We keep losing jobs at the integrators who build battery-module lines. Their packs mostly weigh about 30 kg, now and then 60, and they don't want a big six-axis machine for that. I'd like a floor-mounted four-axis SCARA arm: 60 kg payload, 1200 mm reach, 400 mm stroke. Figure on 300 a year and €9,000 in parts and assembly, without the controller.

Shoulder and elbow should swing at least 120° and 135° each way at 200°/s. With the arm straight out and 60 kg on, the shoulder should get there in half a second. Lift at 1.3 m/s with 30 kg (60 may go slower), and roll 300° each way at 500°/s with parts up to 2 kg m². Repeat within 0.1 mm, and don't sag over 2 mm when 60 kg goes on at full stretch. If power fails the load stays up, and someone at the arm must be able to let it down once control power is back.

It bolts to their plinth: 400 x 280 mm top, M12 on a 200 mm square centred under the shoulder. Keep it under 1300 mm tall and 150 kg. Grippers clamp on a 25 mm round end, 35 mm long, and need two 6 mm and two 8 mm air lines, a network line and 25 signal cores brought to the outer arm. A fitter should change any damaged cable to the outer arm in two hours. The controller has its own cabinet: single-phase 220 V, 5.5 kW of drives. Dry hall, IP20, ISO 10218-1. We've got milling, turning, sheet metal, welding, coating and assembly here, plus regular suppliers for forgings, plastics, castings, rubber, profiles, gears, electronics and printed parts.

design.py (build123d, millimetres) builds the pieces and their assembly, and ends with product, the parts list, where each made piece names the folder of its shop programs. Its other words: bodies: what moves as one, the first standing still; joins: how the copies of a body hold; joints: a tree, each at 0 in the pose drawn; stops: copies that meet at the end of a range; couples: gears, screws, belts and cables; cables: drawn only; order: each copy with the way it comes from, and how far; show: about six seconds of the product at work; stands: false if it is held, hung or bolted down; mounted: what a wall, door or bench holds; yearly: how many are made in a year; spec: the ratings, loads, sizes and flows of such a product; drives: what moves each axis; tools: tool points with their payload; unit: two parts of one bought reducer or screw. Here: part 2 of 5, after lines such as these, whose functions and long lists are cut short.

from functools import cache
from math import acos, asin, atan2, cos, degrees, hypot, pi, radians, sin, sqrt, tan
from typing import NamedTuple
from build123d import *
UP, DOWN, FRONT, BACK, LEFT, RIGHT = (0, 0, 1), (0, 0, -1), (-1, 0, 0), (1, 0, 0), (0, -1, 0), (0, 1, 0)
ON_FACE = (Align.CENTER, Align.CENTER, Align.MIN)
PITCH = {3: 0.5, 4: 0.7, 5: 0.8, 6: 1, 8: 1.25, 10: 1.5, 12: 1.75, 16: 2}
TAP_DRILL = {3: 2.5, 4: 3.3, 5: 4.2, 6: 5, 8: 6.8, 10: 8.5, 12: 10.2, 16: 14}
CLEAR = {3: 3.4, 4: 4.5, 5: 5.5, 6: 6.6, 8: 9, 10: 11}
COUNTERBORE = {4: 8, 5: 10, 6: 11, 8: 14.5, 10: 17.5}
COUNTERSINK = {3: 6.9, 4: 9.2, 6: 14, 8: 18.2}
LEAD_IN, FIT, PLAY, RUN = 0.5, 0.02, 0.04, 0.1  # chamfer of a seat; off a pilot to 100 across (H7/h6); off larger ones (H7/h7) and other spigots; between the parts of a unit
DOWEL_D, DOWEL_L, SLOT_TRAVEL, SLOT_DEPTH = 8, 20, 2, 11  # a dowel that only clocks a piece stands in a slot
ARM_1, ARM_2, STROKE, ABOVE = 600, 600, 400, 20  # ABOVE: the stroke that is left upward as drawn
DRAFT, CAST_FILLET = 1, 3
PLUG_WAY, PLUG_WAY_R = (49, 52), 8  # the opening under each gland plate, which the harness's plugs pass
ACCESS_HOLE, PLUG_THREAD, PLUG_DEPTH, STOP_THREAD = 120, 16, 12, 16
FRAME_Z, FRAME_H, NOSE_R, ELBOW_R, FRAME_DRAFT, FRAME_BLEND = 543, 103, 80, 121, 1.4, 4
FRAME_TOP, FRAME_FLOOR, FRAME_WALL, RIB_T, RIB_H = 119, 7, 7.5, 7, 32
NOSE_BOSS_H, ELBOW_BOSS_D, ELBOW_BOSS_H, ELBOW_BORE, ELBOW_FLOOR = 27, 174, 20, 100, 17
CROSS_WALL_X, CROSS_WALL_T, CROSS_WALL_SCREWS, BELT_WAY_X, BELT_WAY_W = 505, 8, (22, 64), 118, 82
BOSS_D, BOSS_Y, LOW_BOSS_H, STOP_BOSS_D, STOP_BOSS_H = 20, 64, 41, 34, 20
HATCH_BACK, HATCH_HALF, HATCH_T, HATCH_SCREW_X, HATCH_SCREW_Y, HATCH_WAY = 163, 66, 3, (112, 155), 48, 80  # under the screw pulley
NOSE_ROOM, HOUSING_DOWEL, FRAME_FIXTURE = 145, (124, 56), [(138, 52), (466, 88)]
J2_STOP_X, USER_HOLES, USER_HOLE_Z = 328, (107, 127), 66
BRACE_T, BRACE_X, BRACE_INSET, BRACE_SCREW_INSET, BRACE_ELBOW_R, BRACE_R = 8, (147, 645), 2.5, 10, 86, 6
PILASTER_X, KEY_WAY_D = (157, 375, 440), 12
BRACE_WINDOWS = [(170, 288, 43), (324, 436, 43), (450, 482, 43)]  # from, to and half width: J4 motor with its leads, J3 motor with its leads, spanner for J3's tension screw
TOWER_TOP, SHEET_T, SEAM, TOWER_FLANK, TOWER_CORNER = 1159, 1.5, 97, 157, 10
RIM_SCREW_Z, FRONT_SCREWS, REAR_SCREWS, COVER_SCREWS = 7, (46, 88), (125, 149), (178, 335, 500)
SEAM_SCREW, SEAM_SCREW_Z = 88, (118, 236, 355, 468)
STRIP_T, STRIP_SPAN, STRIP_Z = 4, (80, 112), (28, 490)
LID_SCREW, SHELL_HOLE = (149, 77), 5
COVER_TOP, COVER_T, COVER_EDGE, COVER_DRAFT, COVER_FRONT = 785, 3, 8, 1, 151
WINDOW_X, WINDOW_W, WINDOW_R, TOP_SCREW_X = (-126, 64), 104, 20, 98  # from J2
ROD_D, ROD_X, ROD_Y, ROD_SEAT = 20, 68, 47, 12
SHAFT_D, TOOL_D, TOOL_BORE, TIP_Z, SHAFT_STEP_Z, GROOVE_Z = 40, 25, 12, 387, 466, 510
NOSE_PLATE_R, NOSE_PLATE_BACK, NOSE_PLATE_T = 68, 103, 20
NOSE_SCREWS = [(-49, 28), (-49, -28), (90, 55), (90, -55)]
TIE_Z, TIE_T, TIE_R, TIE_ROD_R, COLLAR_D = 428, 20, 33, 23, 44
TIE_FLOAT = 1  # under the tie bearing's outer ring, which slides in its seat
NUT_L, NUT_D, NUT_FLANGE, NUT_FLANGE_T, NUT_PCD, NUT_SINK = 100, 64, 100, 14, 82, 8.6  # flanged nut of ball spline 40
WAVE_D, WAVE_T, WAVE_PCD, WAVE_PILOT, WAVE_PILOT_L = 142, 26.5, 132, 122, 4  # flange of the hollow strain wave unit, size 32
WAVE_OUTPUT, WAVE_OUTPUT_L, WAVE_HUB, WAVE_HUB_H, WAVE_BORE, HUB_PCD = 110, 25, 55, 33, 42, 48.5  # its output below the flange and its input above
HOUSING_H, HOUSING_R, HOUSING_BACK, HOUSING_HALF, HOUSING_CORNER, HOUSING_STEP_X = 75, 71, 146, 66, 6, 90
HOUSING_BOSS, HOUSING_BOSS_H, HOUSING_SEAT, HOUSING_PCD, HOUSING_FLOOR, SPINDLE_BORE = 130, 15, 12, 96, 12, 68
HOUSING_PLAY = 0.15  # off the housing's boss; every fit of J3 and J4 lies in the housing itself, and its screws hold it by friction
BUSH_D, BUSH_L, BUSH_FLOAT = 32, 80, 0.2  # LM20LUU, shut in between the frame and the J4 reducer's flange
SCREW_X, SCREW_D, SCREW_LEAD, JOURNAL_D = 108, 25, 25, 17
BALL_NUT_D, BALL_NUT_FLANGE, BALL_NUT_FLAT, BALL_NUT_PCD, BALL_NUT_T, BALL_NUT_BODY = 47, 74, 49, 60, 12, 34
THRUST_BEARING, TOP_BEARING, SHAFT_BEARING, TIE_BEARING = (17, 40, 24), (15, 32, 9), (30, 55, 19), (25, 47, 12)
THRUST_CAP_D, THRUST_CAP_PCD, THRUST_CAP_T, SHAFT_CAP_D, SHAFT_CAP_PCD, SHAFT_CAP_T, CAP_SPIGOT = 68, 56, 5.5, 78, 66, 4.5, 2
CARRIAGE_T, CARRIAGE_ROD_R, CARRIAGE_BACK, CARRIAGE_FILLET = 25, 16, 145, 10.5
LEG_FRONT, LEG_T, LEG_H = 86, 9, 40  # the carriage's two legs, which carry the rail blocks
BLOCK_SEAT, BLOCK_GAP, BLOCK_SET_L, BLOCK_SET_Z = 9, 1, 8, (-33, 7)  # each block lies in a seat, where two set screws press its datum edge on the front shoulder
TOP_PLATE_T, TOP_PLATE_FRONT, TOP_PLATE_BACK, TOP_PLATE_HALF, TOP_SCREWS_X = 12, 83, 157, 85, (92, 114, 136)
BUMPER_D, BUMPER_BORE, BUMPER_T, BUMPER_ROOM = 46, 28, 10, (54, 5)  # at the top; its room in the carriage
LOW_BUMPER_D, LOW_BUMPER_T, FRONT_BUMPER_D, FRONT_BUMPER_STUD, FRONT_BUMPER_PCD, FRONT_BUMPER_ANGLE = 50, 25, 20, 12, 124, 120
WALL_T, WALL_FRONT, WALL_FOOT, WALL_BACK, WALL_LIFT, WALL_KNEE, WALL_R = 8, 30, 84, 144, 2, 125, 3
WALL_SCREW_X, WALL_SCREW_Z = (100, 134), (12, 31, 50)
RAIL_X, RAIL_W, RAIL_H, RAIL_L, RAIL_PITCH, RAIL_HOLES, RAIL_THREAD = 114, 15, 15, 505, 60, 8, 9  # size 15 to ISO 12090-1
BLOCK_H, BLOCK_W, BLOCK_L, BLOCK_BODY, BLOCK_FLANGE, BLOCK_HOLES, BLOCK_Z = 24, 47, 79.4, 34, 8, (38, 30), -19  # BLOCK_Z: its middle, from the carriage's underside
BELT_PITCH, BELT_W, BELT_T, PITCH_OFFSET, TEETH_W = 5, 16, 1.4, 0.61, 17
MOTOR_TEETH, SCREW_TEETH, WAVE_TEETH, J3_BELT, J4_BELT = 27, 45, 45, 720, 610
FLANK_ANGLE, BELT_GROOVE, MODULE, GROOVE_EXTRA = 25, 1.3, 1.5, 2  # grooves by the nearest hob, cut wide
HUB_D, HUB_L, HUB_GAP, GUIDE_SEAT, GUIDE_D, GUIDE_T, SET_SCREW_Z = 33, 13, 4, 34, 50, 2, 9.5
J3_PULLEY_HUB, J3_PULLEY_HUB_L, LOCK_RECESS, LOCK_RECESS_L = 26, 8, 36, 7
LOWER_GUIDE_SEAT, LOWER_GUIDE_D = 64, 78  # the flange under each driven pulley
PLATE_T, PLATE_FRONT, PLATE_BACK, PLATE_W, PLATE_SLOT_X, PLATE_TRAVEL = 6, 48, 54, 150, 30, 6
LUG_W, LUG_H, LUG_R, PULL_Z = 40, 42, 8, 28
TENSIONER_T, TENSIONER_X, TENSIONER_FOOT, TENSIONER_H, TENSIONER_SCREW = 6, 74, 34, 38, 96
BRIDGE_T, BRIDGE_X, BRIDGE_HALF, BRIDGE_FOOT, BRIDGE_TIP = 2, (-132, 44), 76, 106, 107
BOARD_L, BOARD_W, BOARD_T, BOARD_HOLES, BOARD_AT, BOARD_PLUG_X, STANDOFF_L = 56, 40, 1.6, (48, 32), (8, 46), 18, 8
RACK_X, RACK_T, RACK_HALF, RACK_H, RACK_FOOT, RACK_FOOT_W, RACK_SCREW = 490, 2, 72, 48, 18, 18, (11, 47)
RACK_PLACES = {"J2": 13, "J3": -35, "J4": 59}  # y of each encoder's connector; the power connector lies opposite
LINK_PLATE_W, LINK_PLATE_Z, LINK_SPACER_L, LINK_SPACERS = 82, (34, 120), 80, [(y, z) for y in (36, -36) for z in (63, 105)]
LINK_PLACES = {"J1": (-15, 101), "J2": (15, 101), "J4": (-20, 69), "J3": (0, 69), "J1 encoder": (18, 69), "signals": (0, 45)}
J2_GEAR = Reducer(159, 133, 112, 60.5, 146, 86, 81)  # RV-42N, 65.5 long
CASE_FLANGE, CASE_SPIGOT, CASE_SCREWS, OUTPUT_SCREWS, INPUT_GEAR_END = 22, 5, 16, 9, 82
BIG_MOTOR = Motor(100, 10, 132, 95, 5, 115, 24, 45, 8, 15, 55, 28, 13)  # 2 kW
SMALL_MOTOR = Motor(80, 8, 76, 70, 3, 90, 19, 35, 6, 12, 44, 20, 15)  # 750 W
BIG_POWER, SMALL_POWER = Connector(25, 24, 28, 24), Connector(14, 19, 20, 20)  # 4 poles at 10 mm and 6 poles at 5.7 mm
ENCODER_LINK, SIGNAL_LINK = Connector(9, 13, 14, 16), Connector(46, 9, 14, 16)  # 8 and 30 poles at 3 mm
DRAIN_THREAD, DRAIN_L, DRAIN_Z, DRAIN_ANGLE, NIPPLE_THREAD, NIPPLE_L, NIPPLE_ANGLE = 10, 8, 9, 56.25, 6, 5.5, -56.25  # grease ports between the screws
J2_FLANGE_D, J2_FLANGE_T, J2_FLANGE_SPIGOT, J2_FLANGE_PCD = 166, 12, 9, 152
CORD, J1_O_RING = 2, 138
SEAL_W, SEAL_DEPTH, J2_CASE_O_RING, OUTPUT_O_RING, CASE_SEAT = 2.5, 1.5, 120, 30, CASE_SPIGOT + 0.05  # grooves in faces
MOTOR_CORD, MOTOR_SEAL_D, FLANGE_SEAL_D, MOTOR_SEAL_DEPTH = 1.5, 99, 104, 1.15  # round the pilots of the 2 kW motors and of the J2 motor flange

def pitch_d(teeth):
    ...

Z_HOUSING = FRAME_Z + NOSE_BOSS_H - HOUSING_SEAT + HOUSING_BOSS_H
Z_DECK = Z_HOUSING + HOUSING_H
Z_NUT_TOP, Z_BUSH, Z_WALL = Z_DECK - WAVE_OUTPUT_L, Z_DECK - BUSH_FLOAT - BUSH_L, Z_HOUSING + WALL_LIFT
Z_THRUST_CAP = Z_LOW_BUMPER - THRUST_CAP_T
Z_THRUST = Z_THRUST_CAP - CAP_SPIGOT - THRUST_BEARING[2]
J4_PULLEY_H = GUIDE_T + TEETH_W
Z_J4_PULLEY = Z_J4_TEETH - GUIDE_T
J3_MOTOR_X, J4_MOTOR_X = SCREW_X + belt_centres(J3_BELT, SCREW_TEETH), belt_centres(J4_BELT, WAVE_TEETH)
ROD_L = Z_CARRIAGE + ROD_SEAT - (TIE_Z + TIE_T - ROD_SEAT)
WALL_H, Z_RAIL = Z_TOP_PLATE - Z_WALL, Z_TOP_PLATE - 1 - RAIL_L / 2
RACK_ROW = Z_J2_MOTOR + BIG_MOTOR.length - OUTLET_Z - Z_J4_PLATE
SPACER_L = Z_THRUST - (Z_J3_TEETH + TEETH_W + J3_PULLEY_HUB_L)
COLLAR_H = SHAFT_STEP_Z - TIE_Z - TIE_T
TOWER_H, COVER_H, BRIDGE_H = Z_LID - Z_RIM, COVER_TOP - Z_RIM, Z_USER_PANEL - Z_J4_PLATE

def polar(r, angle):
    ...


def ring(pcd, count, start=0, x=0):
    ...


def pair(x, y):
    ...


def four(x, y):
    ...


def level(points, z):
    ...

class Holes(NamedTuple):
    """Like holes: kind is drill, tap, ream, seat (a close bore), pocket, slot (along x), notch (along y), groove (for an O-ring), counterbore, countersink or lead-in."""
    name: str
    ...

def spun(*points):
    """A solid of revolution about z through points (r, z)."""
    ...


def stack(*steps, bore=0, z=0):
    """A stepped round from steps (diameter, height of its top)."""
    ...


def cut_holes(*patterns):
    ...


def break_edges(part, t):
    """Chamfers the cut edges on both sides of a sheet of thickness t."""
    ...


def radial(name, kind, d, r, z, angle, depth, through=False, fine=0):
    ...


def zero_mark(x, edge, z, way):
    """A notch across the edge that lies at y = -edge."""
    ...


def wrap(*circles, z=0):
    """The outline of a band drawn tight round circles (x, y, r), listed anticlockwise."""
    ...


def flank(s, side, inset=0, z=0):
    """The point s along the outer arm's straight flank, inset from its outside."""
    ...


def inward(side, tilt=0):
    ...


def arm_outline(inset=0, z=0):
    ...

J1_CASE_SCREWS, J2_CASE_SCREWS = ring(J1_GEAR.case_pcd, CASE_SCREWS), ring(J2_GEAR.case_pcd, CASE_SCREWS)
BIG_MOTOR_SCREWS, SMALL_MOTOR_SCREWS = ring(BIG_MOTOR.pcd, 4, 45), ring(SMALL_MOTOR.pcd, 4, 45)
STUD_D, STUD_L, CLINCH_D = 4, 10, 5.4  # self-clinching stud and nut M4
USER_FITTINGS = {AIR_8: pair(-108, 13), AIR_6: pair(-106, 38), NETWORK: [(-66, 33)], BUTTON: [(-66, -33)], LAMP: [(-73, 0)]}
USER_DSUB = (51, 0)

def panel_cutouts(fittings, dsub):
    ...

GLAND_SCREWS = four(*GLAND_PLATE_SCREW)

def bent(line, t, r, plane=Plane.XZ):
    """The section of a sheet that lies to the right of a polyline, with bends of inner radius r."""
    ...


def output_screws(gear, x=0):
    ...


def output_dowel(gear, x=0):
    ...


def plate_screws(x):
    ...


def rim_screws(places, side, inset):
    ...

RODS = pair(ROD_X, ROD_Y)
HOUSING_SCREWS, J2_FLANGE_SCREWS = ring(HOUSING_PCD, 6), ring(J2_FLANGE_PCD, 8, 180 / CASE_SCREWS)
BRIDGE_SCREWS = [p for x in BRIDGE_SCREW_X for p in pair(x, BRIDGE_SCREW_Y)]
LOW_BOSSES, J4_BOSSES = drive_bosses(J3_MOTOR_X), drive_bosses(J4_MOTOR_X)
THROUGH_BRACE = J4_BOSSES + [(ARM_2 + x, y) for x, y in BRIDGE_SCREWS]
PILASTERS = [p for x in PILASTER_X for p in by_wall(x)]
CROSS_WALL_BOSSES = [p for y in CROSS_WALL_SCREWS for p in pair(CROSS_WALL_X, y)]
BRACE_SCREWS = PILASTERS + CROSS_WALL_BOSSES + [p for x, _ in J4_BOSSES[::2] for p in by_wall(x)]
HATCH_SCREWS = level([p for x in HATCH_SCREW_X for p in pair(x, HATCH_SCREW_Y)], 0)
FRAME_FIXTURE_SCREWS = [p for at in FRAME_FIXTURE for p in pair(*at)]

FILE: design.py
CASE_SINK, ARM_EARTH = 7, (330, -85)


def at_elbow(points):
    return [(ARM_2 + x, y) for x, y in points]


def raised(points, z):
    return [(x, y, h + z) for x, y, h in points]


FRAME_HOLES = [
    Holes("spline nut room", "pocket", SPINDLE_BORE, [(0, 0, 0)], UP, NOSE_BOSS_H, True),
    Holes("reducer pilot", "seat", J2_GEAR.body, [(ARM_2, 0, 0)], UP, CASE_SEAT),
    Holes("motor flange bore", "seat", ELBOW_BORE, [(ARM_2, 0, CASE_SEAT)], UP, ELBOW_BOSS_H, True),
    Holes("case seal", "groove", J2_CASE_O_RING + CORD, [(ARM_2, 0, CASE_SEAT)], UP, SEAL_DEPTH),
    Holes("hatch way", "pocket", HATCH_WAY, [(SCREW_X, 0, 0)], UP, NOSE_BOSS_H + 1, True),
    Holes("hatch screws", "tap", 3, HATCH_SCREWS, UP, 7),
    Holes("fixture", "drill", CLEAR[6], level(FRAME_FIXTURE_SCREWS, 0), UP, NOSE_BOSS_H + 1, True),
    zero_mark(ARM_2, ELBOW_R - FRAME_H * tan(radians(FRAME_DRAFT)), 0, UP),
    Holes("rod ways", "pocket", ROD_D + 4, level(RODS, 0), UP, NOSE_BOSS_H + 1, True),
    Holes("housing screws", "tap", 8, level(HOUSING_SCREWS, 0), UP, NOSE_BOSS_H + 3, True),
    Holes("nose plate screws", "tap", 5, level(NOSE_SCREWS, 0), UP, 9),
    Holes("J2 stop", "tap", STOP_THREAD, [(J2_STOP_X, 0, 0)], UP, STOP_BOSS_H, True),
    Holes("reducer screws", "drill", CLEAR[6], level(at_elbow(J2_CASE_SCREWS), 0), UP, ELBOW_BOSS_H + 3, True),
    Holes("housing seat", "seat", HOUSING_BOSS, [(0, 0, NOSE_BOSS_H)], DOWN, HOUSING_SEAT),
    Holes("bush rests", "pocket", BUSH_D + 6, level(RODS, NOSE_BOSS_H), DOWN, FRAME_Z + NOSE_BOSS_H - Z_BUSH),
    Holes("housing dowel", "ream", DOWEL_D, [(*HOUSING_DOWEL, NOSE_BOSS_H)], DOWN, NOSE_BOSS_H, True),
    Holes("motor flange seal", "pocket", FLANGE_SEAL_D, [(ARM_2, 0, ELBOW_BOSS_H)], DOWN, MOTOR_SEAL_DEPTH),
    Holes("reducer screw heads", "counterbore", COUNTERBORE[6], level(at_elbow(J2_CASE_SCREWS), ELBOW_BOSS_H), DOWN, CASE_SINK),
    Holes("motor flange screws", "tap", 5, level(at_elbow(J2_FLANGE_SCREWS), ELBOW_BOSS_H), DOWN, 11),
    Holes("J3 drive", "tap", 6, level(LOW_BOSSES, LOW_BOSS_H), DOWN, 26),
    Holes("brace plate, J4 drive and cable bracket", "tap", 6, level(BRACE_SCREWS + THROUGH_BRACE, FRAME_TOP), DOWN, 18),
    *[Holes("tower screws", "tap", 4, raised(rim_screws(FRONT_SCREWS + REAR_SCREWS, side, SHEET_T), FRAME_H), inward(side), FRAME_WALL, True) for side in (1, -1)],
    *[Holes("cover screws", "tap", 4, raised(rim_screws(COVER_SCREWS, side, SHEET_T), FRAME_H), inward(side, COVER_DRAFT), 11, True) for side in (1, -1)],
    *[Holes("user holes", "tap", 4, [flank(s, side, 0, USER_HOLE_Z) for s in USER_HOLES], inward(side), 12, True) for side in (1, -1)],
]


def frame_room(stock=0):
    """The tray's inside, less its bosses and ribs; stock raises what is machined."""
    top = FRAME_TOP + stock
    with BuildPart() as room:
        extrude(arm_outline(FRAME_WALL - stock * tan(radians(FRAME_DRAFT)), top), amount=top - FRAME_FLOOR, dir=DOWN, taper=FRAME_DRAFT)
        first_rib, across = J4_BOSSES[0][0], 2 * ELBOW_R
        with BuildSketch():
            with Locations((first_rib, 0)):
                Rectangle(ARM_2, across, align=(Align.MAX, Align.CENTER))
        extrude(amount=NOSE_BOSS_H, taper=2, mode=Mode.SUBTRACT)
        with Locations((0, 0, NOSE_BOSS_H)):
            Cone(NOSE_ROOM / 2, NOSE_ROOM / 2 + (top - NOSE_BOSS_H) * tan(radians(DRAFT)), top - NOSE_BOSS_H, align=ON_FACE)
        extrude(wrap((BELT_WAY_X, 0, BELT_WAY_W / 2), (J3_MOTOR_X, 0, BELT_WAY_W / 2), z=FRAME_FLOOR), amount=NOSE_BOSS_H, dir=UP, taper=-2)
        with Locations((CROSS_WALL_X, 0)):
            Box(across, across, ELBOW_FLOOR, align=(Align.MIN, Align.CENTER, Align.MIN), mode=Mode.SUBTRACT)
        for places, d, h, more in (([(ARM_2, 0)], ELBOW_BOSS_D, ELBOW_BOSS_H, stock), (LOW_BOSSES, BOSS_D, LOW_BOSS_H, stock), ([(J2_STOP_X, 0)], STOP_BOSS_D, STOP_BOSS_H, 0)):
            with Locations(*places):
                Cone(d / 2 + h * tan(radians(2)), d / 2 - more * tan(radians(2)), h + more, align=ON_FACE, mode=Mode.SUBTRACT)
        lean = FRAME_TOP * tan(radians(DRAFT))
        r, half = BOSS_D / 2 - 3 + lean, CROSS_WALL_T / 2 + lean
        ribs = [wrap((x, y, r), (x, y + (45 if y > 0 else -45), r)) for x, y in THROUGH_BRACE]
        for rib in [*ribs, wrap((CROSS_WALL_X, -ELBOW_R, half), (CROSS_WALL_X, ELBOW_R, half))]:
            extrude(rib, amount=top + 1, taper=DRAFT, mode=Mode.SUBTRACT)
        with Locations(*PILASTERS, *CROSS_WALL_BOSSES):
            Cone(r, r - (top + 1) * tan(radians(DRAFT)), top + 1, align=ON_FACE, mode=Mode.SUBTRACT)
        for y in (BOSS_Y, -BOSS_Y):
            extrude(wrap((first_rib, y, RIB_T / 2 + 1), (CROSS_WALL_X, y, RIB_T / 2 + 1)), amount=RIB_H, taper=2, mode=Mode.SUBTRACT)
        fillet(room.faces().group_by(Axis.Z)[0].edges(), CAST_FILLET - 1)
    return room.part


def frame_skin():
    with BuildPart() as skin:
        extrude(arm_outline(0, FRAME_H), amount=FRAME_H, dir=DOWN, taper=FRAME_DRAFT)
        fillet(skin.faces().sort_by(Axis.Z)[0].edges(), FRAME_BLEND)
    return skin.part


def make_outer_arm_frame():
    with BuildPart() as frame:
        add(frame_skin())
        extrude(arm_outline(SHEET_T, FRAME_H), amount=FRAME_TOP - FRAME_H, dir=UP)  # the lip for the covers
        add(frame_room(), mode=Mode.SUBTRACT)
        cut_holes(*FRAME_HOLES)
    return frame.part


BRACE_HOLES = [
    Holes("screws", "drill", CLEAR[6], level(BRACE_SCREWS + THROUGH_BRACE, BRACE_T), DOWN, BRACE_T, True),
    Holes("earth and connector strip", "tap", 4, level([ARM_EARTH, *pair(RACK_X + RACK_SCREW[0], RACK_SCREW[1])], BRACE_T), DOWN, BRACE_T, True),
]


def brace_plate_flat():
    with BuildSketch() as flat:
        add(arm_outline(BRACE_INSET))
        with Locations((BRACE_X[0], 0)):
            Rectangle(BRACE_X[1] - BRACE_X[0], 2 * ELBOW_R, align=(Align.MIN, Align.CENTER), mode=Mode.INTERSECT)
        add(wrap((ARM_2, 0, BRACE_ELBOW_R), (ARM_2 + ELBOW_R, 0, BRACE_ELBOW_R)), mode=Mode.SUBTRACT)
        fillet([v for x in BRACE_X for v in flat.vertices() if abs(v.X - x) < 0.01], BRACE_R / 2)
        for start, end, half in BRACE_WINDOWS:
            with Locations(((start + end) / 2, 0)):
                RectangleRounded(end - start, 2 * half, BRACE_R, mode=Mode.SUBTRACT)
        with Locations(*plate_screws(J3_MOTOR_X)):
            Circle(KEY_WAY_D / 2, mode=Mode.SUBTRACT)
    return flat.sketch


def make_brace_plate():
    return milled(brace_plate_flat(), BRACE_T, BRACE_HOLES)


HATCH_HOLES = [Holes("screws", "drill", CLEAR[3], HATCH_SCREWS, UP, HATCH_T, True), Holes("heads", "countersink", COUNTERSINK[3], HATCH_SCREWS, UP, (COUNTERSINK[3] - CLEAR[3]) / 2)]


def belt_hatch_flat():
    with BuildSketch() as flat:
        front = NOSE_PLATE_BACK + 0.5
        with Locations((front, 0)):
            RectangleRounded(HATCH_BACK - front, 2 * HATCH_HALF, 4, align=(Align.MIN, Align.CENTER))
    return flat.sketch


def make_belt_hatch():
    with BuildPart() as hatch:
        extrude(belt_hatch_flat(), amount=HATCH_T)
        cut_holes(*HATCH_HOLES)
    return hatch.part


J2_FLANGE_HOLES = [
    Holes("frame screws", "drill", CLEAR[5], level(J2_FLANGE_SCREWS, J2_FLANGE_T), DOWN, J2_FLANGE_T, True),
    Holes("motor screws", "tap", 6, level(BIG_MOTOR_SCREWS, J2_FLANGE_T), DOWN, J2_FLANGE_T, True),
    radial("grease way", "drill", TAP_DRILL[NIPPLE_THREAD], J2_FLANGE_D / 2, J2_FLANGE_T / 2, NIPPLE_ANGLE, (J2_FLANGE_D - BIG_MOTOR.pilot) / 2 + 1, True),
    radial("grease inlet", "tap", NIPPLE_THREAD, J2_FLANGE_D / 2, J2_FLANGE_T / 2, NIPPLE_ANGLE, NIPPLE_L + 2.5),
]


def make_j2_motor_flange():
    r, spigot, c = BIG_MOTOR.pilot / 2, (ELBOW_BORE - FIT) / 2, LEAD_IN
    with BuildPart() as flange:
        add(spun((r, -J2_FLANGE_SPIGOT), (spigot - c, -J2_FLANGE_SPIGOT), (spigot, c - J2_FLANGE_SPIGOT), (spigot, 0), (J2_FLANGE_D / 2, 0),
                 (J2_FLANGE_D / 2, J2_FLANGE_T), (r, J2_FLANGE_T)))
        cut_holes(Holes("motor seal", "pocket", MOTOR_SEAL_D, [(0, 0, J2_FLANGE_T)], DOWN, MOTOR_SEAL_DEPTH))
        cut_holes(*J2_FLANGE_HOLES)
    return flange.part


# ---------------------------------------------------------------- lift and roll

def milled(outline, height, holes):
    with BuildPart() as plate:
        extrude(outline, amount=height, dir=UP)
        cut_holes(*holes)
    return plate.part


WAVE_SCREWS, NUT_SCREWS, HUB_SCREWS = ring(WAVE_PCD, 12, 15), ring(NUT_PCD, 4), ring(HUB_PCD, 6)
THRUST_CAP_SCREWS, SHAFT_CAP_SCREWS = ring(THRUST_CAP_PCD, 4, 45), ring(SHAFT_CAP_PCD, 4, 45)
BALL_NUT_SCREWS = four(*polar(BALL_NUT_PCD / 2, 30))
FRONT_BUMPERS, BLOCK_SCREWS = pair(*polar(FRONT_BUMPER_PCD / 2, FRONT_BUMPER_ANGLE)), four(BLOCK_HOLES[0] / 2, BLOCK_HOLES[1] / 2)
WALL_SCREWS, TOP_SCREWS = [(x, z) for x in WALL_SCREW_X for z in WALL_SCREW_Z], [p for x in TOP_SCREWS_X for p in pair(x, HOUSING_HALF + WALL_T / 2)]
RAIL_SCREWS = [RAIL_PITCH * (k - (RAIL_HOLES - 1) / 2) for k in range(RAIL_HOLES)]
WELL_FLOOR, CARRIAGE_HALF = Z_THRUST_CAP - Z_HOUSING, HOUSING_HALF - BLOCK_H
CARRIAGE_SIDE, BLOCK_FRONT, BLOCK_BACK = CARRIAGE_HALF + BLOCK_SEAT, RAIL_X - BLOCK_W / 2, RAIL_X + BLOCK_W / 2
SCREW_AXIS = [(SCREW_X, 0)]


def at_screw(points):
    return [(SCREW_X + x, y) for x, y in points]


HOUSING_HOLES = [
    Holes("reducer room", "pocket", WAVE_OUTPUT + 4, [(0, 0, HOUSING_H)], DOWN, HOUSING_H - HOUSING_FLOOR),
    Holes("reducer seat", "seat", WAVE_PILOT, [(0, 0, HOUSING_H)], DOWN, WAVE_PILOT_L + 0.5),
    Holes("ball bushes", "seat", BUSH_D, level(RODS, HOUSING_H), DOWN, HOUSING_H, True),
    Holes("bumper well", "pocket", THRUST_CAP_D + 2, level(SCREW_AXIS, HOUSING_H), DOWN, HOUSING_H - WELL_FLOOR),
    Holes("spacer room", "pocket", 34, level(SCREW_AXIS, WELL_FLOOR), DOWN, WELL_FLOOR, True),
    Holes("thrust bearing", "seat", THRUST_BEARING[1], level(SCREW_AXIS, WELL_FLOOR), DOWN, Z_THRUST_CAP - Z_THRUST),
    Holes("reducer screws", "tap", 5, level(WAVE_SCREWS, HOUSING_H), DOWN, 15),
    Holes("cap screws", "tap", 4, level(at_screw(THRUST_CAP_SCREWS), WELL_FLOOR), DOWN, 9),
    Holes("spline nut room", "pocket", SPINDLE_BORE, [(0, 0, -HOUSING_BOSS_H)], UP, HOUSING_BOSS_H + HOUSING_FLOOR, True),
    Holes("housing screws", "drill", CLEAR[8], level(HOUSING_SCREWS, -HOUSING_BOSS_H), UP, HOUSING_BOSS_H + HOUSING_FLOOR, True),
    Holes("dowel slot", "slot", DOWEL_D, [(*HOUSING_DOWEL, 0)], UP, SLOT_DEPTH),
]
HOUSING_SIDE_HOLES = [Holes("wall screws", "tap", 6, [(x, s * HOUSING_HALF, WALL_LIFT + z) for x, z in WALL_SCREWS], (0, -s, 0), 14) for s in (1, -1)]


def housing_outline():
    with BuildSketch() as outline:
        Circle(HOUSING_R)
        Rectangle(HOUSING_BACK, 2 * HOUSING_HALF, align=(Align.MIN, Align.CENTER))
        fillet(outline.vertices().group_by(Axis.X)[-1], HOUSING_CORNER)
        fillet(outline.vertices().filter_by(lambda v: 0 < v.X < HOUSING_R and abs(v.Y) > 1), 5 * HOUSING_CORNER)
    return outline.sketch


def make_spindle_housing():
    with BuildPart() as housing:
        extrude(housing_outline(), amount=HOUSING_H)
        add(stack((HOUSING_BOSS - HOUSING_PLAY, 0), z=-HOUSING_BOSS_H))
        chamfer(housing.edges().sort_by(Axis.Z)[0], LEAD_IN)
        with Locations((HOUSING_STEP_X, 0, WELL_FLOOR)):
            Box(HOUSING_BACK, 4 * HOUSING_HALF, HOUSING_H, align=(Align.MIN, Align.CENTER, Align.MIN), mode=Mode.SUBTRACT)
        cut_holes(*HOUSING_HOLES, *HOUSING_SIDE_HOLES)
    return housing.part


def wall_outline():
    """A tower wall in the flat: x back from the shaft, y up from its foot."""
    with BuildSketch() as outline:
        Polygon((WALL_FOOT, 0), (WALL_BACK, 0), (WALL_BACK, WALL_H), (WALL_FRONT, WALL_H), (WALL_FRONT, WALL_KNEE), align=None)
        fillet(outline.vertices(), WALL_R)
    return outline.sketch


WALL_HOLES = [
    Holes("housing screws", "drill", CLEAR[6], level(WALL_SCREWS, WALL_T), DOWN, WALL_T, True),
    Holes("housing screw heads", "countersink", COUNTERSINK[6], level(WALL_SCREWS, WALL_T), DOWN, (COUNTERSINK[6] - CLEAR[6]) / 2),
    Holes("rail screws", "drill", CLEAR[5], [(RAIL_X, Z_RAIL - Z_WALL + z, WALL_T) for z in RAIL_SCREWS], DOWN, WALL_T, True),
    Holes("top plate screws", "tap", 4, [(x, WALL_H, WALL_T / 2) for x in TOP_SCREWS_X], LEFT, 14),
]


def make_left_tower_wall():
    return milled(wall_outline(), WALL_T, WALL_HOLES)


def make_right_tower_wall():
    with BuildPart() as wall:
        mirror(make_left_tower_wall(), about=Plane.XY.offset(WALL_T / 2))
    return wall.part


NOSE_SINK = 6
NOSE_HOLES = [
    Holes("spline nut room", "pocket", NUT_D + 2, [(0, 0, NOSE_PLATE_T)], DOWN, NOSE_PLATE_T, True),
    Holes("rod ways", "drill", ROD_D + 2, level(RODS, NOSE_PLATE_T), DOWN, NOSE_PLATE_T, True),
    Holes("screws", "drill", CLEAR[5], level(NOSE_SCREWS, NOSE_PLATE_T), DOWN, NOSE_PLATE_T, True),
    Holes("screw heads", "counterbore", COUNTERBORE[5], level(NOSE_SCREWS, 0), UP, NOSE_SINK),
]


def nose_outline():
    return wrap((0, 0, NOSE_PLATE_R), (NOSE_PLATE_BACK - 6, 6 - NOSE_PLATE_R, 6), (NOSE_PLATE_BACK - 6, NOSE_PLATE_R - 6, 6))


def make_nose_plate():
    return milled(nose_outline(), NOSE_PLATE_T, NOSE_HOLES)


TIE_SET_Z, TIE_SET_ANGLE = TIE_T - ROD_SEAT / 2, 40
TIE_HOLES = [
    Holes("shaft way", "pocket", TOOL_D + 2, [(0, 0, TIE_T)], DOWN, TIE_T, True),
    Holes("inner ring relief", "pocket", TIE_BEARING[1] - 6, [(0, 0, TIE_T)], DOWN, TIE_BEARING[2] + TIE_FLOAT + 1),
    Holes("bearing", "seat", TIE_BEARING[1], [(0, 0, TIE_T)], DOWN, TIE_BEARING[2] + TIE_FLOAT),
    Holes("rod seats", "seat", ROD_D, level(RODS, TIE_T), DOWN, ROD_SEAT),
    Holes("rod screws", "drill", CLEAR[8], level(RODS, TIE_T), DOWN, TIE_T, True),
    Holes("rod screw heads", "countersink", COUNTERSINK[8], level(RODS, 0), UP, (COUNTERSINK[8] - CLEAR[8]) / 2),
]
TIE_SET_HOLES = [Holes("rod set screw", "tap", 5, [(ROD_X + x, s * (ROD_Y + y), TIE_SET_Z)], (*polar(-1, s * TIE_SET_ANGLE), 0), TIE_ROD_R - ROD_D / 2 + 1, True)
                 for s in (1, -1) for x, y in [polar(TIE_ROD_R, TIE_SET_ANGLE)]]


def tie_outline():
    return wrap((0, 0, TIE_R), (ROD_X, -ROD_Y, TIE_ROD_R), (ROD_X, ROD_Y, TIE_ROD_R))


def make_tie_plate():
    return milled(tie_outline(), TIE_T, TIE_HOLES + TIE_SET_HOLES)


CARRIAGE_HOLES = [
    Holes("shaft way", "pocket", SHAFT_BEARING[1] - 7, [(0, 0, 0)], UP, CARRIAGE_T, True),
    Holes("screw way", "pocket", BUMPER_BORE, level(SCREW_AXIS, 0), UP, CARRIAGE_T, True),
    Holes("ball nut room", "pocket", BALL_NUT_D + 0.6, level(SCREW_AXIS, 0), UP, BALL_NUT_T + 0.5),  # the nut centres on its screw
    Holes("rod seats", "seat", ROD_D, level(RODS, 0), UP, ROD_SEAT),
    Holes("rod screws", "drill", CLEAR[8], level(RODS, 0), UP, CARRIAGE_T, True),
    Holes("ball nut screws", "tap", 6, level(at_screw(BALL_NUT_SCREWS), 0), UP, 15),
    Holes("front bumpers", "tap", 6, level(FRONT_BUMPERS, 0), UP, FRONT_BUMPER_STUD + 2),
    Holes("bumper room", "pocket", BUMPER_ROOM[0], level(SCREW_AXIS, CARRIAGE_T), DOWN, BUMPER_ROOM[1]),
    Holes("bearing", "seat", SHAFT_BEARING[1], [(0, 0, CARRIAGE_T)], DOWN, SHAFT_BEARING[2] + CAP_SPIGOT),
    Holes("cap screws", "tap", 4, level(SHAFT_CAP_SCREWS, CARRIAGE_T), DOWN, 9),
]
LEG_HOLES = [Holes("block screws", "tap", 4, [(RAIL_X + x, s * CARRIAGE_HALF, BLOCK_Z + z) for x, z in BLOCK_SCREWS], (0, -s, 0), LEG_T, True) for s in (1, -1)]
BLOCK_SET_HOLES = Holes("block set screws", "tap", 4, [p for z in BLOCK_SET_Z for p in level(pair(CARRIAGE_BACK, CARRIAGE_HALF + BLOCK_FLANGE / 2), z)], FRONT,
                        CARRIAGE_BACK - BLOCK_BACK - BLOCK_GAP, True)


def carriage_outline():
    (x, y), ear, hollow_y = FRONT_BUMPERS[0], FRONT_BUMPER_D / 2 + 1, CARRIAGE_SIDE + CARRIAGE_FILLET
    hollow_x = ROD_X + sqrt((CARRIAGE_ROD_R + CARRIAGE_FILLET) ** 2 - (hollow_y - ROD_Y) ** 2)
    with BuildSketch() as outline:
        Polygon((ROD_X, -ROD_Y), (hollow_x, -hollow_y), (hollow_x, hollow_y), (ROD_X, ROD_Y), align=None)
        with Locations(*pair(hollow_x, hollow_y)):
            Circle(CARRIAGE_FILLET, mode=Mode.SUBTRACT)
        add(wrap((x, y, ear), (x, -y, ear), (ROD_X, -ROD_Y, CARRIAGE_ROD_R), (ROD_X, ROD_Y, CARRIAGE_ROD_R)))
        with Locations((ROD_X, 0)):
            Rectangle(CARRIAGE_BACK - ROD_X, 2 * CARRIAGE_SIDE, align=(Align.MIN, Align.CENTER))
        fillet(outline.vertices().group_by(Axis.X)[-1], 2)
    return outline.sketch

def make_carriage():
    with BuildPart() as carriage:
        extrude(carriage_outline(), amount=CARRIAGE_T, dir=UP)
        with BuildSketch():
            add(carriage_outline())
            with Locations((LEG_FRONT, 0)):
                Rectangle(CARRIAGE_BACK, 4 * CARRIAGE_HALF, align=(Align.MIN, Align.CENTER), mode=Mode.INTERSECT)
            Rectangle(4 * CARRIAGE_BACK, 2 * (CARRIAGE_HALF - LEG_T), mode=Mode.SUBTRACT)
        extrude(amount=LEG_H, dir=DOWN)
        with Locations(*level(pair(BLOCK_FRONT, CARRIAGE_SIDE), -LEG_H)):
            Box(BLOCK_W + BLOCK_GAP, 2 * BLOCK_SEAT, LEG_H + CARRIAGE_T, align=(Align.MIN, Align.CENTER, Align.MIN), mode=Mode.SUBTRACT)
        cut_holes(*CARRIAGE_HOLES, *LEG_HOLES, BLOCK_SET_HOLES)
    return carriage.part


TOP_SINK = 4.5
TOP_PLATE_HOLES = [
    Holes("screw end room", "pocket", TOP_BEARING[1] - 6, level(SCREW_AXIS, 0), UP, TOP_PLATE_T, True),
    Holes("bearing", "seat", TOP_BEARING[1], level(SCREW_AXIS, 0), UP, TOP_BEARING[2] + 0.5),
    Holes("wall screws", "drill", CLEAR[4], level(TOP_SCREWS, 0), UP, TOP_PLATE_T, True),
    Holes("wall screw heads", "counterbore", COUNTERBORE[4], level(TOP_SCREWS, TOP_PLATE_T), DOWN, TOP_SINK),
    Holes("lid screws", "tap", 4, level(pair(*LID_SCREW), TOP_PLATE_T), DOWN, 9),
]


def top_plate_outline():
    x, y, front, side = TOP_PLATE_BACK - 10, TOP_PLATE_HALF - 10, TOP_PLATE_FRONT + 7, TOP_SCREWS[0][1]
    return wrap((front, -side, 7), (x, -y, 10), (x, y, 10), (front, side, 7))


def make_top_plate():
    return milled(top_plate_outline(), TOP_PLATE_T, TOP_PLATE_HOLES)


END_THREAD = 20


def end_holes(low, high):
    return [Holes("end", "tap", 8, [(0, 0, low)], UP, END_THREAD), Holes("end", "tap", 8, [(0, 0, high)], DOWN, END_THREAD)]


def make_guide_rod():
    with BuildPart() as rod:
        Cylinder(ROD_D / 2, ROD_L, align=ON_FACE)  # shafting 20 h6
        chamfer(rod.edges().filter_by(GeomType.CIRCLE), 1)
        cut_holes(*end_holes(0, ROD_L))
    return rod.part


def cap_holes(screws, t):
    return [Holes("screws", "drill", CLEAR[4], level(screws, t), DOWN, t, True), Holes("heads", "countersink", COUNTERSINK[4], level(screws, t), DOWN, (COUNTERSINK[4] - CLEAR[4]) / 2)]


THRUST_CAP_BORE, SHAFT_CAP_BORE, CAP_PLAY, CAP_NIP = 34, 48, 0.2, 0.15  # CAP_NIP: air under the rim, so that the spigot clamps the ring


def bearing_cap(d, t, seat, bore, screws):
    with BuildPart() as cap:
        add(stack((seat - CAP_PLAY, CAP_NIP), (d, t), bore=bore, z=-CAP_SPIGOT))
        cut_holes(*cap_holes(screws, t))
    return cap.part


def make_thrust_cap():
    return bearing_cap(THRUST_CAP_D, THRUST_CAP_T, THRUST_BEARING[1], THRUST_CAP_BORE, THRUST_CAP_SCREWS)


def make_shaft_bearing_cap():
    return bearing_cap(SHAFT_CAP_D, SHAFT_CAP_T, SHAFT_BEARING[1], SHAFT_CAP_BORE, SHAFT_CAP_SCREWS)


COLLAR_NOSE, COLLAR_SCREW_Z, COLLAR_SET_ANGLES, COLLAR_PIN_ANGLES = 31, 9, (230, 350), (170, 50, 110, 290)


COLLAR_HOLES = [radial("set screw", "tap", 8, COLLAR_D / 2, COLLAR_SCREW_Z, a, 11, True) for a in COLLAR_SET_ANGLES]
COLLAR_HOLES += [radial("spanner hole", "drill", 6, COLLAR_D / 2, COLLAR_SCREW_Z, a, 5) for a in COLLAR_PIN_ANGLES]


def make_shaft_collar():
    r, c = TOOL_D / 2, LEAD_IN
    with BuildPart() as collar:
        add(spun((r, 0), (COLLAR_NOSE / 2, 0), (COLLAR_NOSE / 2, 1), (COLLAR_D / 2, 1), (COLLAR_D / 2, COLLAR_H - 1), (COLLAR_D / 2 - 1, COLLAR_H), (r + c, COLLAR_H), (r, COLLAR_H - c)))
        cut_holes(*COLLAR_HOLES)
    return collar.part


SPACER_D, SPACER_BORE = 24, 17.5


def make_bearing_spacer():
    with BuildPart() as spacer:
        Cylinder(SPACER_D / 2, SPACER_L, align=ON_FACE)
        Cylinder(SPACER_BORE / 2, SPACER_L, align=ON_FACE, mode=Mode.SUBTRACT)
    return spacer.part


# ---------------------------------------------------------------- belt drives

def tip_d(teeth):
    return pitch_d(teeth) - 2 * PITCH_OFFSET


def hob_shift(teeth):
    return round((tip_d(teeth) / 2 - BELT_GROOVE) / MODULE - teeth / 2 + 1.25, 2)


def belt_grooves(teeth, z):
    """The hobbed grooves of an AT5 pulley."""
    r, angle, shift = teeth * MODULE / 2, radians(FLANK_ANGLE), hob_shift(teeth)
    root, top = r + (shift - 1.25) * MODULE, pitch_d(teeth) / 2

    def edge(radius, side):
        roll = acos(r * cos(angle) / radius)
        half = (MODULE * (pi / 2 - 2 * shift * tan(angle)) + GROOVE_EXTRA) / (2 * r) + tan(roll) - roll - tan(angle) + angle
        return polar(radius, side * degrees(half))

    with BuildSketch() as groove:
        with BuildLine():
            for side in (1, -1):
                ThreePointArc(edge(root, side), edge((root + top) / 2, side), edge(top, side))
            ThreePointArc(edge(root, 1), (root, 0), edge(root, -1))
            Line(edge(top, 1), edge(top, -1))
        make_face()
    with BuildSketch(Plane.XY.offset(z)) as grooves:
        with PolarLocations(0, teeth):
            add(groove.sketch)
    return grooves.sketch


def cut_keyway(width, to, low, high):
    with Locations((0, 0, low)):
        Box(to, width, high - low, align=(Align.MIN, Align.CENTER, Align.MIN), mode=Mode.SUBTRACT)


PRESS, KEY_GAP, J3_KEY, J3_KEY_L, J3_KEY_TOP = 0.08, 0.3, 5, 14, 10.5
PULLEY_TEETH_Z = HUB_L + GUIDE_T
PULLEY_L = PULLEY_TEETH_Z + TEETH_W + GUIDE_T
MOTOR_PULLEY_HOLES = [radial("set screw", "tap", 4, HUB_D / 2, SET_SCREW_Z, a, 8, True) for a in (0, 90)]


def make_motor_pulley():
    with BuildPart() as pulley:
        add(stack((HUB_D, HUB_L - 1), (GUIDE_SEAT + PRESS, PULLEY_TEETH_Z), (tip_d(MOTOR_TEETH), PULLEY_TEETH_Z + TEETH_W), (GUIDE_SEAT + PRESS, PULLEY_L)))
        cut_holes(Holes("bore", "ream", SMALL_MOTOR.shaft, [(0, 0, 0)], UP, PULLEY_L, True), Holes("bore", "lead-in", SMALL_MOTOR.shaft, [(0, 0, PULLEY_L)], DOWN, LEAD_IN))
        extrude(belt_grooves(MOTOR_TEETH, PULLEY_TEETH_Z), amount=TEETH_W, dir=UP, mode=Mode.SUBTRACT)
        cut_keyway(SMALL_MOTOR.key, SMALL_MOTOR.key_top + KEY_GAP, 0, PULLEY_L)
        cut_holes(*MOTOR_PULLEY_HOLES)
    return pulley.part


def guide_ring(d, seat):
    with BuildPart() as flange:
        Cylinder(d / 2, GUIDE_T, align=ON_FACE)
        cut_holes(Holes("bore", "seat", seat, [(0, 0, GUIDE_T)], DOWN, GUIDE_T, True))
    return flange.part


def make_pulley_flange():
    return guide_ring(GUIDE_D, GUIDE_SEAT)


def make_lower_pulley_flange():
    return guide_ring(LOWER_GUIDE_D, LOWER_GUIDE_SEAT)


SCREW_PULLEY_H = GUIDE_T + TEETH_W + J3_PULLEY_HUB_L


def make_screw_pulley():
    top = SCREW_PULLEY_H
    with BuildPart() as pulley:
        add(stack((LOWER_GUIDE_SEAT + PRESS, GUIDE_T), (tip_d(SCREW_TEETH), GUIDE_T + TEETH_W), (J3_PULLEY_HUB, top)))
        cut_holes(Holes("bore", "ream", JOURNAL_D, [(0, 0, top)], DOWN, top, True), Holes("lock nut", "pocket", LOCK_RECESS, [(0, 0, 0)], UP, GUIDE_T + LOCK_RECESS_L))
        extrude(belt_grooves(SCREW_TEETH, GUIDE_T), amount=TEETH_W, dir=UP, mode=Mode.SUBTRACT)
        cut_keyway(J3_KEY, J3_KEY_TOP + KEY_GAP, 0, top)
    return pulley.part


HUB_RECESS, HUB_SINK, HEAD_ROOM = Z_DECK + WAVE_HUB_H - Z_J4_PULLEY, 3.5, 56
J4_PULLEY_HOLES = [Holes("screws", "drill", CLEAR[3], level(HUB_SCREWS, J4_PULLEY_H - HUB_SINK), DOWN, J4_PULLEY_H - HUB_SINK - HUB_RECESS, True)]


def make_wave_pulley():
    with BuildPart() as pulley:
        add(stack((LOWER_GUIDE_SEAT + PRESS, GUIDE_T), (tip_d(WAVE_TEETH), J4_PULLEY_H), bore=WAVE_BORE))
        cut_holes(Holes("pilot", "seat", WAVE_HUB, [(0, 0, 0)], UP, HUB_RECESS), Holes("heads", "pocket", HEAD_ROOM, [(0, 0, J4_PULLEY_H)], DOWN, HUB_SINK))
        extrude(belt_grooves(WAVE_TEETH, GUIDE_T), amount=TEETH_W, dir=UP, mode=Mode.SUBTRACT)
        cut_holes(*J4_PULLEY_HOLES)
    return pulley.part


LUG_BACK = PLATE_BACK + LUG_R + PLATE_T
MOTOR_PLATE_HOLES = [
    Holes("motor screws", "tap", 6, level(SMALL_MOTOR_SCREWS, PLATE_T), DOWN, PLATE_T, True),
    Holes("tension screw", "tap", 6, [(LUG_BACK, 0, PULL_Z)], FRONT, PLATE_T, True),
]


def motor_plate_flat(lug):
    """The plate in the flat, with a tongue that reaches to lug."""
    with BuildSketch() as flat:
        RectangleRounded(2 * PLATE_FRONT, PLATE_W, 6)
        Rectangle(lug, LUG_W, align=(Align.MIN, Align.CENTER))
        Circle(SMALL_MOTOR.pilot / 2 + 0.2, mode=Mode.SUBTRACT)
        with Locations(*plate_screws(0)):
            SlotCenterToCenter(PLATE_TRAVEL, CLEAR[6], mode=Mode.SUBTRACT)
    return flat.sketch


def make_motor_plate():
    with BuildPart() as plate:
        extrude(motor_plate_flat(PLATE_BACK), amount=PLATE_T)
        extrude(bent([(PLATE_FRONT, PLATE_T), (LUG_BACK - PLATE_T, PLATE_T), (LUG_BACK - PLATE_T, LUG_H)], PLATE_T, LUG_R), amount=LUG_W / 2, both=True)
        cut_holes(*MOTOR_PLATE_HOLES)
    return plate.part


TENSIONER_HOLES = [
    Holes("feet", "drill", CLEAR[6], level(pair(TENSIONER_SCREW - TENSIONER_X, BOSS_Y), 0), UP, TENSIONER_T, True),
    Holes("pull", "drill", CLEAR[6], [(0, 0, PULL_Z)], BACK, TENSIONER_T, True),
]


def make_belt_tensioner():
    t = TENSIONER_T
    with BuildPart() as tensioner:
        extrude(bent([(t, TENSIONER_H), (t, t), (TENSIONER_FOOT, t)], t, LUG_R), amount=PLATE_W / 2, both=True)
        cut_holes(*TENSIONER_HOLES)
    return tensioner.part


# ---------------------------------------------------------------- tower and covers, from the shaft on the frame's rim

CORNER_AT = flank(TOWER_FLANK, 1, TOWER_CORNER)[:2]
TOWER_BACK, REAR_WALL_Z, REAR_LEG_END, SEAM_GAP = CORNER_AT[0] + TOWER_CORNER, COVER_H + 1, TOWER_FLANK - 1.5, 0.3


def tower_outline(inset=0):
    x, y = CORNER_AT
    return wrap((0, 0, NOSE_R - inset), (x, -y, TOWER_CORNER - inset), (x, y, TOWER_CORNER - inset))


def ahead_of(s):
    """All that lies in front of the two points s along the flanks, cut square to them."""
    with BuildSketch() as region:
        near, far = flank(s, 1, 20)[:2], flank(s, 1, -20)[:2]
        Polygon(near, far, (-100, far[1]), (-100, -far[1]), (far[0], -far[1]), (near[0], -near[1]), align=None)
    return region.sketch


def shell_holes(places):
    return [Holes("screws", "drill", SHELL_HOLE, [flank(s, side, -1, z) for s, z in places], inward(side), 5) for side in (1, -1)]


FRONT_SHELL_SCREWS = [(s, RIM_SCREW_Z) for s in FRONT_SCREWS] + [(SEAM_SCREW, z) for z in SEAM_SCREW_Z]
REAR_SHELL_SCREWS = [(s, RIM_SCREW_Z) for s in REAR_SCREWS]


def make_tower_front_shell():
    with BuildPart() as shell:
        with BuildSketch():
            add(tower_outline())
            add(tower_outline(SHEET_T), mode=Mode.SUBTRACT)
            add(ahead_of(SEAM - SEAM_GAP), mode=Mode.INTERSECT)
        extrude(amount=TOWER_H)
        break_edges(shell, SHEET_T)
        cut_holes(*shell_holes(FRONT_SHELL_SCREWS))
    return shell.part


def make_tower_rear_shell():
    with BuildPart() as shell:
        with BuildSketch() as wall:
            add(tower_outline())
            add(tower_outline(SHEET_T), mode=Mode.SUBTRACT)
            add(ahead_of(SEAM + SEAM_GAP), mode=Mode.SUBTRACT)
        extrude(amount=TOWER_H)
        with BuildSketch():
            add(tower_outline(-1))
            add(ahead_of(REAR_LEG_END), mode=Mode.SUBTRACT)
        extrude(amount=REAR_WALL_Z, mode=Mode.SUBTRACT)
        break_edges(shell, SHEET_T)
        cut_holes(*shell_holes(REAR_SHELL_SCREWS))
    return shell.part


def tower_lid_flat():
    with BuildSketch() as flat:
        add(tower_outline())
        with Locations(*pair(*LID_SCREW)):
            Circle(SHELL_HOLE / 2, mode=Mode.SUBTRACT)
    return flat.sketch


def make_tower_lid():
    with BuildPart() as lid:
        extrude(tower_lid_flat(), amount=SHEET_T)
        break_edges(lid, SHEET_T)
    return lid.part


STRIP_MID = sum(STRIP_Z) / 2
STRIP_HOLES = [Holes("seam screws", "tap", 4, [(SEAM_SCREW - SEAM, z - STRIP_MID, STRIP_T) for z in SEAM_SCREW_Z], DOWN, STRIP_T, True)]


def seam_strip_flat():
    with BuildSketch() as flat:
        with Locations((sum(STRIP_SPAN) / 2 - SEAM, 0)):
            RectangleRounded(STRIP_SPAN[1] - STRIP_SPAN[0], STRIP_Z[1] - STRIP_Z[0], 3)
    return flat.sketch


def make_seam_strip():
    return milled(seam_strip_flat(), STRIP_T, STRIP_HOLES)


COVER_PLAY, COVER_GAP = 0.3, 1.5  # round the lip; over the ledge, as the cover rests on the cable bracket
COVER_INSET = SHEET_T - COVER_PLAY - (FRAME_TOP - FRAME_H) * tan(radians(COVER_DRAFT))
COVER_SCREW_INSET = COVER_INSET - COVER_T + RIM_SCREW_Z * tan(radians(COVER_DRAFT))
COVER_HOLES = [Holes("rim screws", "drill", SHELL_HOLE, rim_screws(COVER_SCREWS, side, COVER_SCREW_INSET - 1), inward(side, COVER_DRAFT), COVER_T + 2, True) for side in (1, -1)]
COVER_HOLES += [Holes("top screw", "drill", SHELL_HOLE, [(ARM_2 + TOP_SCREW_X, 0, COVER_H)], DOWN, COVER_T, True)]


def cover_form(wall, below=0):
    """The rear cover's outside, or with a wall its inside; below lengthens the skirt."""
    with BuildPart() as form:
        extrude(arm_outline(COVER_INSET - COVER_T + wall - below * tan(radians(COVER_DRAFT)), -below), amount=COVER_H - wall + below, dir=UP, taper=COVER_DRAFT)
        fillet(form.faces().sort_by(Axis.Z)[-1].edges(), COVER_EDGE - wall)
    return form.part


def cover_window(z=0):
    with BuildSketch(Plane.XY.offset(z)) as window:
        with Locations((ARM_2 + sum(WINDOW_X) / 2, 0)):
            RectangleRounded(WINDOW_X[1] - WINDOW_X[0], WINDOW_W, WINDOW_R)
    return window.sketch


def make_rear_cover():
    with BuildPart() as cover:
        add(cover_form(0, -COVER_GAP))
        add(cover_form(COVER_T, 1), mode=Mode.SUBTRACT)
        split(bisect_by=Plane.YZ.offset(COVER_FRONT))
        extrude(cover_window(COVER_H), amount=2 * COVER_T, dir=DOWN, mode=Mode.SUBTRACT)
        cut_holes(*COVER_HOLES)
    return cover.part


BOARD_SCREWS = four(BOARD_HOLES[0] / 2, BOARD_HOLES[1] / 2)
STANDOFFS = [(BOARD_AT[0] + x, BRIDGE_HALF, y - BOARD_AT[1]) for x, y in BOARD_SCREWS]
STANDOFF_D, TONGUE_HALF, TONGUE_STEP = 4.2, (52, 16), 70


def bridge_tongue():
    wide, narrow = TONGUE_HALF
    with BuildSketch() as tongue:
        Polygon((0, -wide), (TONGUE_STEP, -wide), (BRIDGE_TIP, -narrow), (BRIDGE_TIP, narrow), (TONGUE_STEP, wide), (0, wide), align=None)
        with Locations((TOP_SCREW_X, 0)):
            Circle(CLINCH_D / 2, mode=Mode.SUBTRACT)
    return tongue.sketch


def user_cutouts():
    with BuildSketch() as cutouts:
        add(panel_cutouts(USER_FITTINGS, USER_DSUB))
        RectangleRounded(*PLUG_WAY, PLUG_WAY_R)
        with Locations(*GLAND_SCREWS):
            Circle(CLINCH_D / 2)
    return cutouts.sketch


def make_cable_bracket():
    t, y, low = BRIDGE_T, BRIDGE_HALF, BRIDGE_T - BRIDGE_H
    with BuildPart() as bracket:
        hat = [(-BRIDGE_FOOT, low), (-y, low), (-y, 0), (y, 0), (y, low), (BRIDGE_FOOT, low)]
        extrude(bent(hat, t, t, Plane.YZ.offset(BRIDGE_X[0])), amount=BRIDGE_X[1] - BRIDGE_X[0], dir=BACK)
        extrude(bridge_tongue(), amount=t, dir=DOWN)
        extrude(user_cutouts(), amount=t, dir=DOWN, mode=Mode.SUBTRACT)
        cut_holes(Holes("feet", "drill", CLEAR[6], level(BRIDGE_SCREWS, low), DOWN, t), Holes("standoffs", "drill", STANDOFF_D, STANDOFFS, LEFT, t))
    return bracket.part


CUT_PLAY = 0.2  # round a connector in its cut-out
LINK = {"J1": BIG_POWER, "J2": BIG_POWER, "J3": SMALL_POWER, "J4": SMALL_POWER, **{f"J{k} encoder": ENCODER_LINK for k in (1, 2, 3, 4)}, "signals": SIGNAL_LINK}
ON_RACK = {name: (side * y, RACK_ROW) for j, y in RACK_PLACES.items() for name, side in ((j, -1), (f"{j} encoder", 1))}


def link_cutouts(places):
    with BuildSketch() as cutouts:
        for name, at in places.items():
            with Locations(at):
                Rectangle(LINK[name].width + 2 * CUT_PLAY, LINK[name].height + 2 * CUT_PLAY)
    return cutouts.sketch


def connector_plate_flat():
    with BuildSketch() as flat:
        with Locations((0, LINK_PLATE_Z[0])):
            RectangleRounded(LINK_PLATE_W, LINK_PLATE_Z[1] - LINK_PLATE_Z[0], 3, align=(Align.CENTER, Align.MIN))
        add(link_cutouts(LINK_PLACES), mode=Mode.SUBTRACT)
        with Locations(*LINK_SPACERS):
            Circle(CLEAR[4] / 2, mode=Mode.SUBTRACT)
    return flat.sketch


def make_connector_plate():
    with BuildPart() as plate:
        extrude(connector_plate_flat(), amount=RACK_T)
    return plate.part


def rack_web():
    """The connector strip's upright, from where its feet's bends end: x across, y up from the brace plate."""
    with BuildSketch() as web:
        with Locations((0, 2 * RACK_T)):
            Rectangle(2 * RACK_HALF, RACK_H - 2 * RACK_T, align=(Align.CENTER, Align.MIN))
        fillet(web.vertices(), 3)
        add(link_cutouts(ON_RACK), mode=Mode.SUBTRACT)
    return web.sketch


def make_connector_strip():
    t, (x, y) = RACK_T, RACK_SCREW
    with BuildPart() as strip:
        extrude(Plane.YZ * rack_web(), amount=t, dir=FRONT)
        for side in (y, -y):
            extrude(bent([(0, 3 * t), (0, t), (RACK_FOOT, t)], t, t, Plane.XZ.offset(side)), amount=RACK_FOOT_W / 2, both=True)
        cut_holes(Holes("feet", "drill", CLEAR[4], level(pair(x, y), 0), UP, t))
    return strip.part


def make_gyro_board():
    with BuildPart() as board:
        with BuildSketch():
            Rectangle(BOARD_L, BOARD_W)
            with Locations(*BOARD_SCREWS):
                Circle(1.6, mode=Mode.SUBTRACT)
        extrude(amount=BOARD_T)
    return board.part


# ---------------------------------------------------------------- bought parts

def hexagon(across, low, high):
    return Solid.extrude(Face(Wire.make_polygon(level(ring(across / cos(pi / 6), 6), low))), (0, 0, high - low))


def female(d, points, start, end, pitch=0):
    return [{"male": False, "d": d, "pitch": pitch or PITCH[d], "from": [x, y, start], "to": [x, y, end]} for x, y in points]


def male(d, pitch, start, end):
    return [{"male": True, "d": d, "pitch": pitch, "from": [0, 0, start], "to": [0, 0, end]}]


def plain(d, points, start, end):
    return Holes("holes", "drill", d, level(points, start), UP if end > start else DOWN, abs(end - start))


CAP_HEAD, BUTTON_HEAD, FLAT_HEAD = {3: 5.5, 4: 7, 5: 8.5, 6: 10, 8: 13, 10: 16}, {3: 5.7, 4: 7.6, 5: 9.5}, {3: 6.72, 4: 8.96, 6: 13.44, 8: 17.92}
KEY_SIZE = {3: 2.5, 4: 3, 5: 4, 6: 5, 8: 6, 10: 8}
HEX_HEAD = {6: (10, 4)}  # across flats, height
CAP, ROUND, FLAT, GRUB, HEX = "ISO4762", "ISO7380", "ISO10642", "ISO4026", "ISO4017"


@cache
def make_screw(standard, d, length):
    r = d / 2
    shank = [(0, -length), (r - 0.1 * d, -length), (r, 0.1 * d - length)]
    if standard == CAP:
        head, top, key = [(r, 0), (CAP_HEAD[d] / 2, 0), (CAP_HEAD[d] / 2, 0.9 * d), (CAP_HEAD[d] / 2 - 0.09 * d, d)], d, KEY_SIZE[d]
    elif standard == ROUND:
        rim = BUTTON_HEAD[d] / 2
        head, top, key = [(r, 0), (rim, 0), (rim, 0.08 * d), (0.9 * rim, 0.22 * d), (0.68 * rim, 0.43 * d), (0.41 * rim, 0.55 * d)], 0.55 * d, 0.62 * d
    elif standard == FLAT:
        head, top, key = [(r, r - FLAT_HEAD[d] / 2), (FLAT_HEAD[d] / 2, 0)], 0, 0.62 * d
    else:
        head, top, key = [(r, 0)], 0, r
    with BuildPart() as screw:
        add(spun(*shank, *head, (0, top)))
        if standard == HEX:
            add(hexagon(HEX_HEAD[d][0], 0, HEX_HEAD[d][1]))
        else:
            add(hexagon(key, top - 0.45 * d, top), mode=Mode.SUBTRACT)
    return screw.part


@cache
def make_round(*steps, bore=0, z=0):
    """A plain stepped part: dowel, washer, buffer, plug, standoff."""
    with BuildPart() as part:
        add(stack(*steps, bore=bore, z=z))
    return part.part


def make_dowel():
    with BuildPart() as dowel:
        Cylinder(DOWEL_D / 2, DOWEL_L, align=ON_FACE)
        chamfer(dowel.edges().filter_by(GeomType.CIRCLE), 0.8)
    return dowel.part


def make_o_ring(bore, cord=CORD):
    with BuildPart() as seal:
        Torus((bore + cord) / 2, cord / 2)
    return seal.part


def inner_ring_d(size):
    return size[0] + 0.32 * (size[1] - size[0])


def make_inner_ring(size):
    return make_round((inner_ring_d(size), size[2]), bore=size[0])


def make_outer_ring(size):
    """The outer ring with its balls and seals, which lie back from the faces."""
    _, outside, width = size
    inside, race = inner_ring_d(size) / 2 + 0.05, outside / 2 - 0.16 * (outside - size[0])
    with BuildPart() as outer:
        add(spun((inside, 0.3), (race, 0.3), (race, 0), (outside / 2, 0), (outside / 2, width), (race, width), (race, width - 0.3), (inside, width - 0.3)))
    return outer.part



def ridge(r, z, size=4):
    return [(r, z - size), (r + size, z), (r, z + size)]


def make_reducer_case(gear, hole):
    r, top = (gear.output + RUN) / 2, gear.height - 8
    with BuildPart() as case:
        add(spun((r, -CASE_SPIGOT), ((gear.body - PLAY) / 2, -CASE_SPIGOT), ((gear.body - PLAY) / 2, 0), (gear.flange / 2, 0), (gear.flange / 2, CASE_FLANGE),
                 (gear.body / 2, CASE_FLANGE), (gear.body / 2, top), (r, top), *ridge(r, top - 10)[::-1], *ridge(r, 8)[::-1]))
        cut_holes(plain(hole, ring(gear.case_pcd, CASE_SCREWS), 0, CASE_FLANGE))
    return case.part


OUTPUT_THREAD, GEAR_SLEEVE, PINION_D, GEAR_FROM, SHAFT_THREAD = 20, 38, 22, 12, 18


def make_reducer_output(gear):
    r = (gear.output - PLAY) / 2
    with BuildPart() as output:
        add(spun((GEAR_SLEEVE / 2 + 1, -3), (r, -3), *ridge(r, 8), *ridge(r, gear.height - 18), (r, gear.height), (PINION_D / 2 + 0.5, gear.height),
                 (PINION_D / 2 + 0.5, 38), (GEAR_SLEEVE / 2 + 1, 38)))
        cut_holes(plain(10, output_screws(gear), gear.height, gear.height - OUTPUT_THREAD), plain(DOWEL_D, output_dowel(gear), gear.height, gear.height - 10))
    return output.part
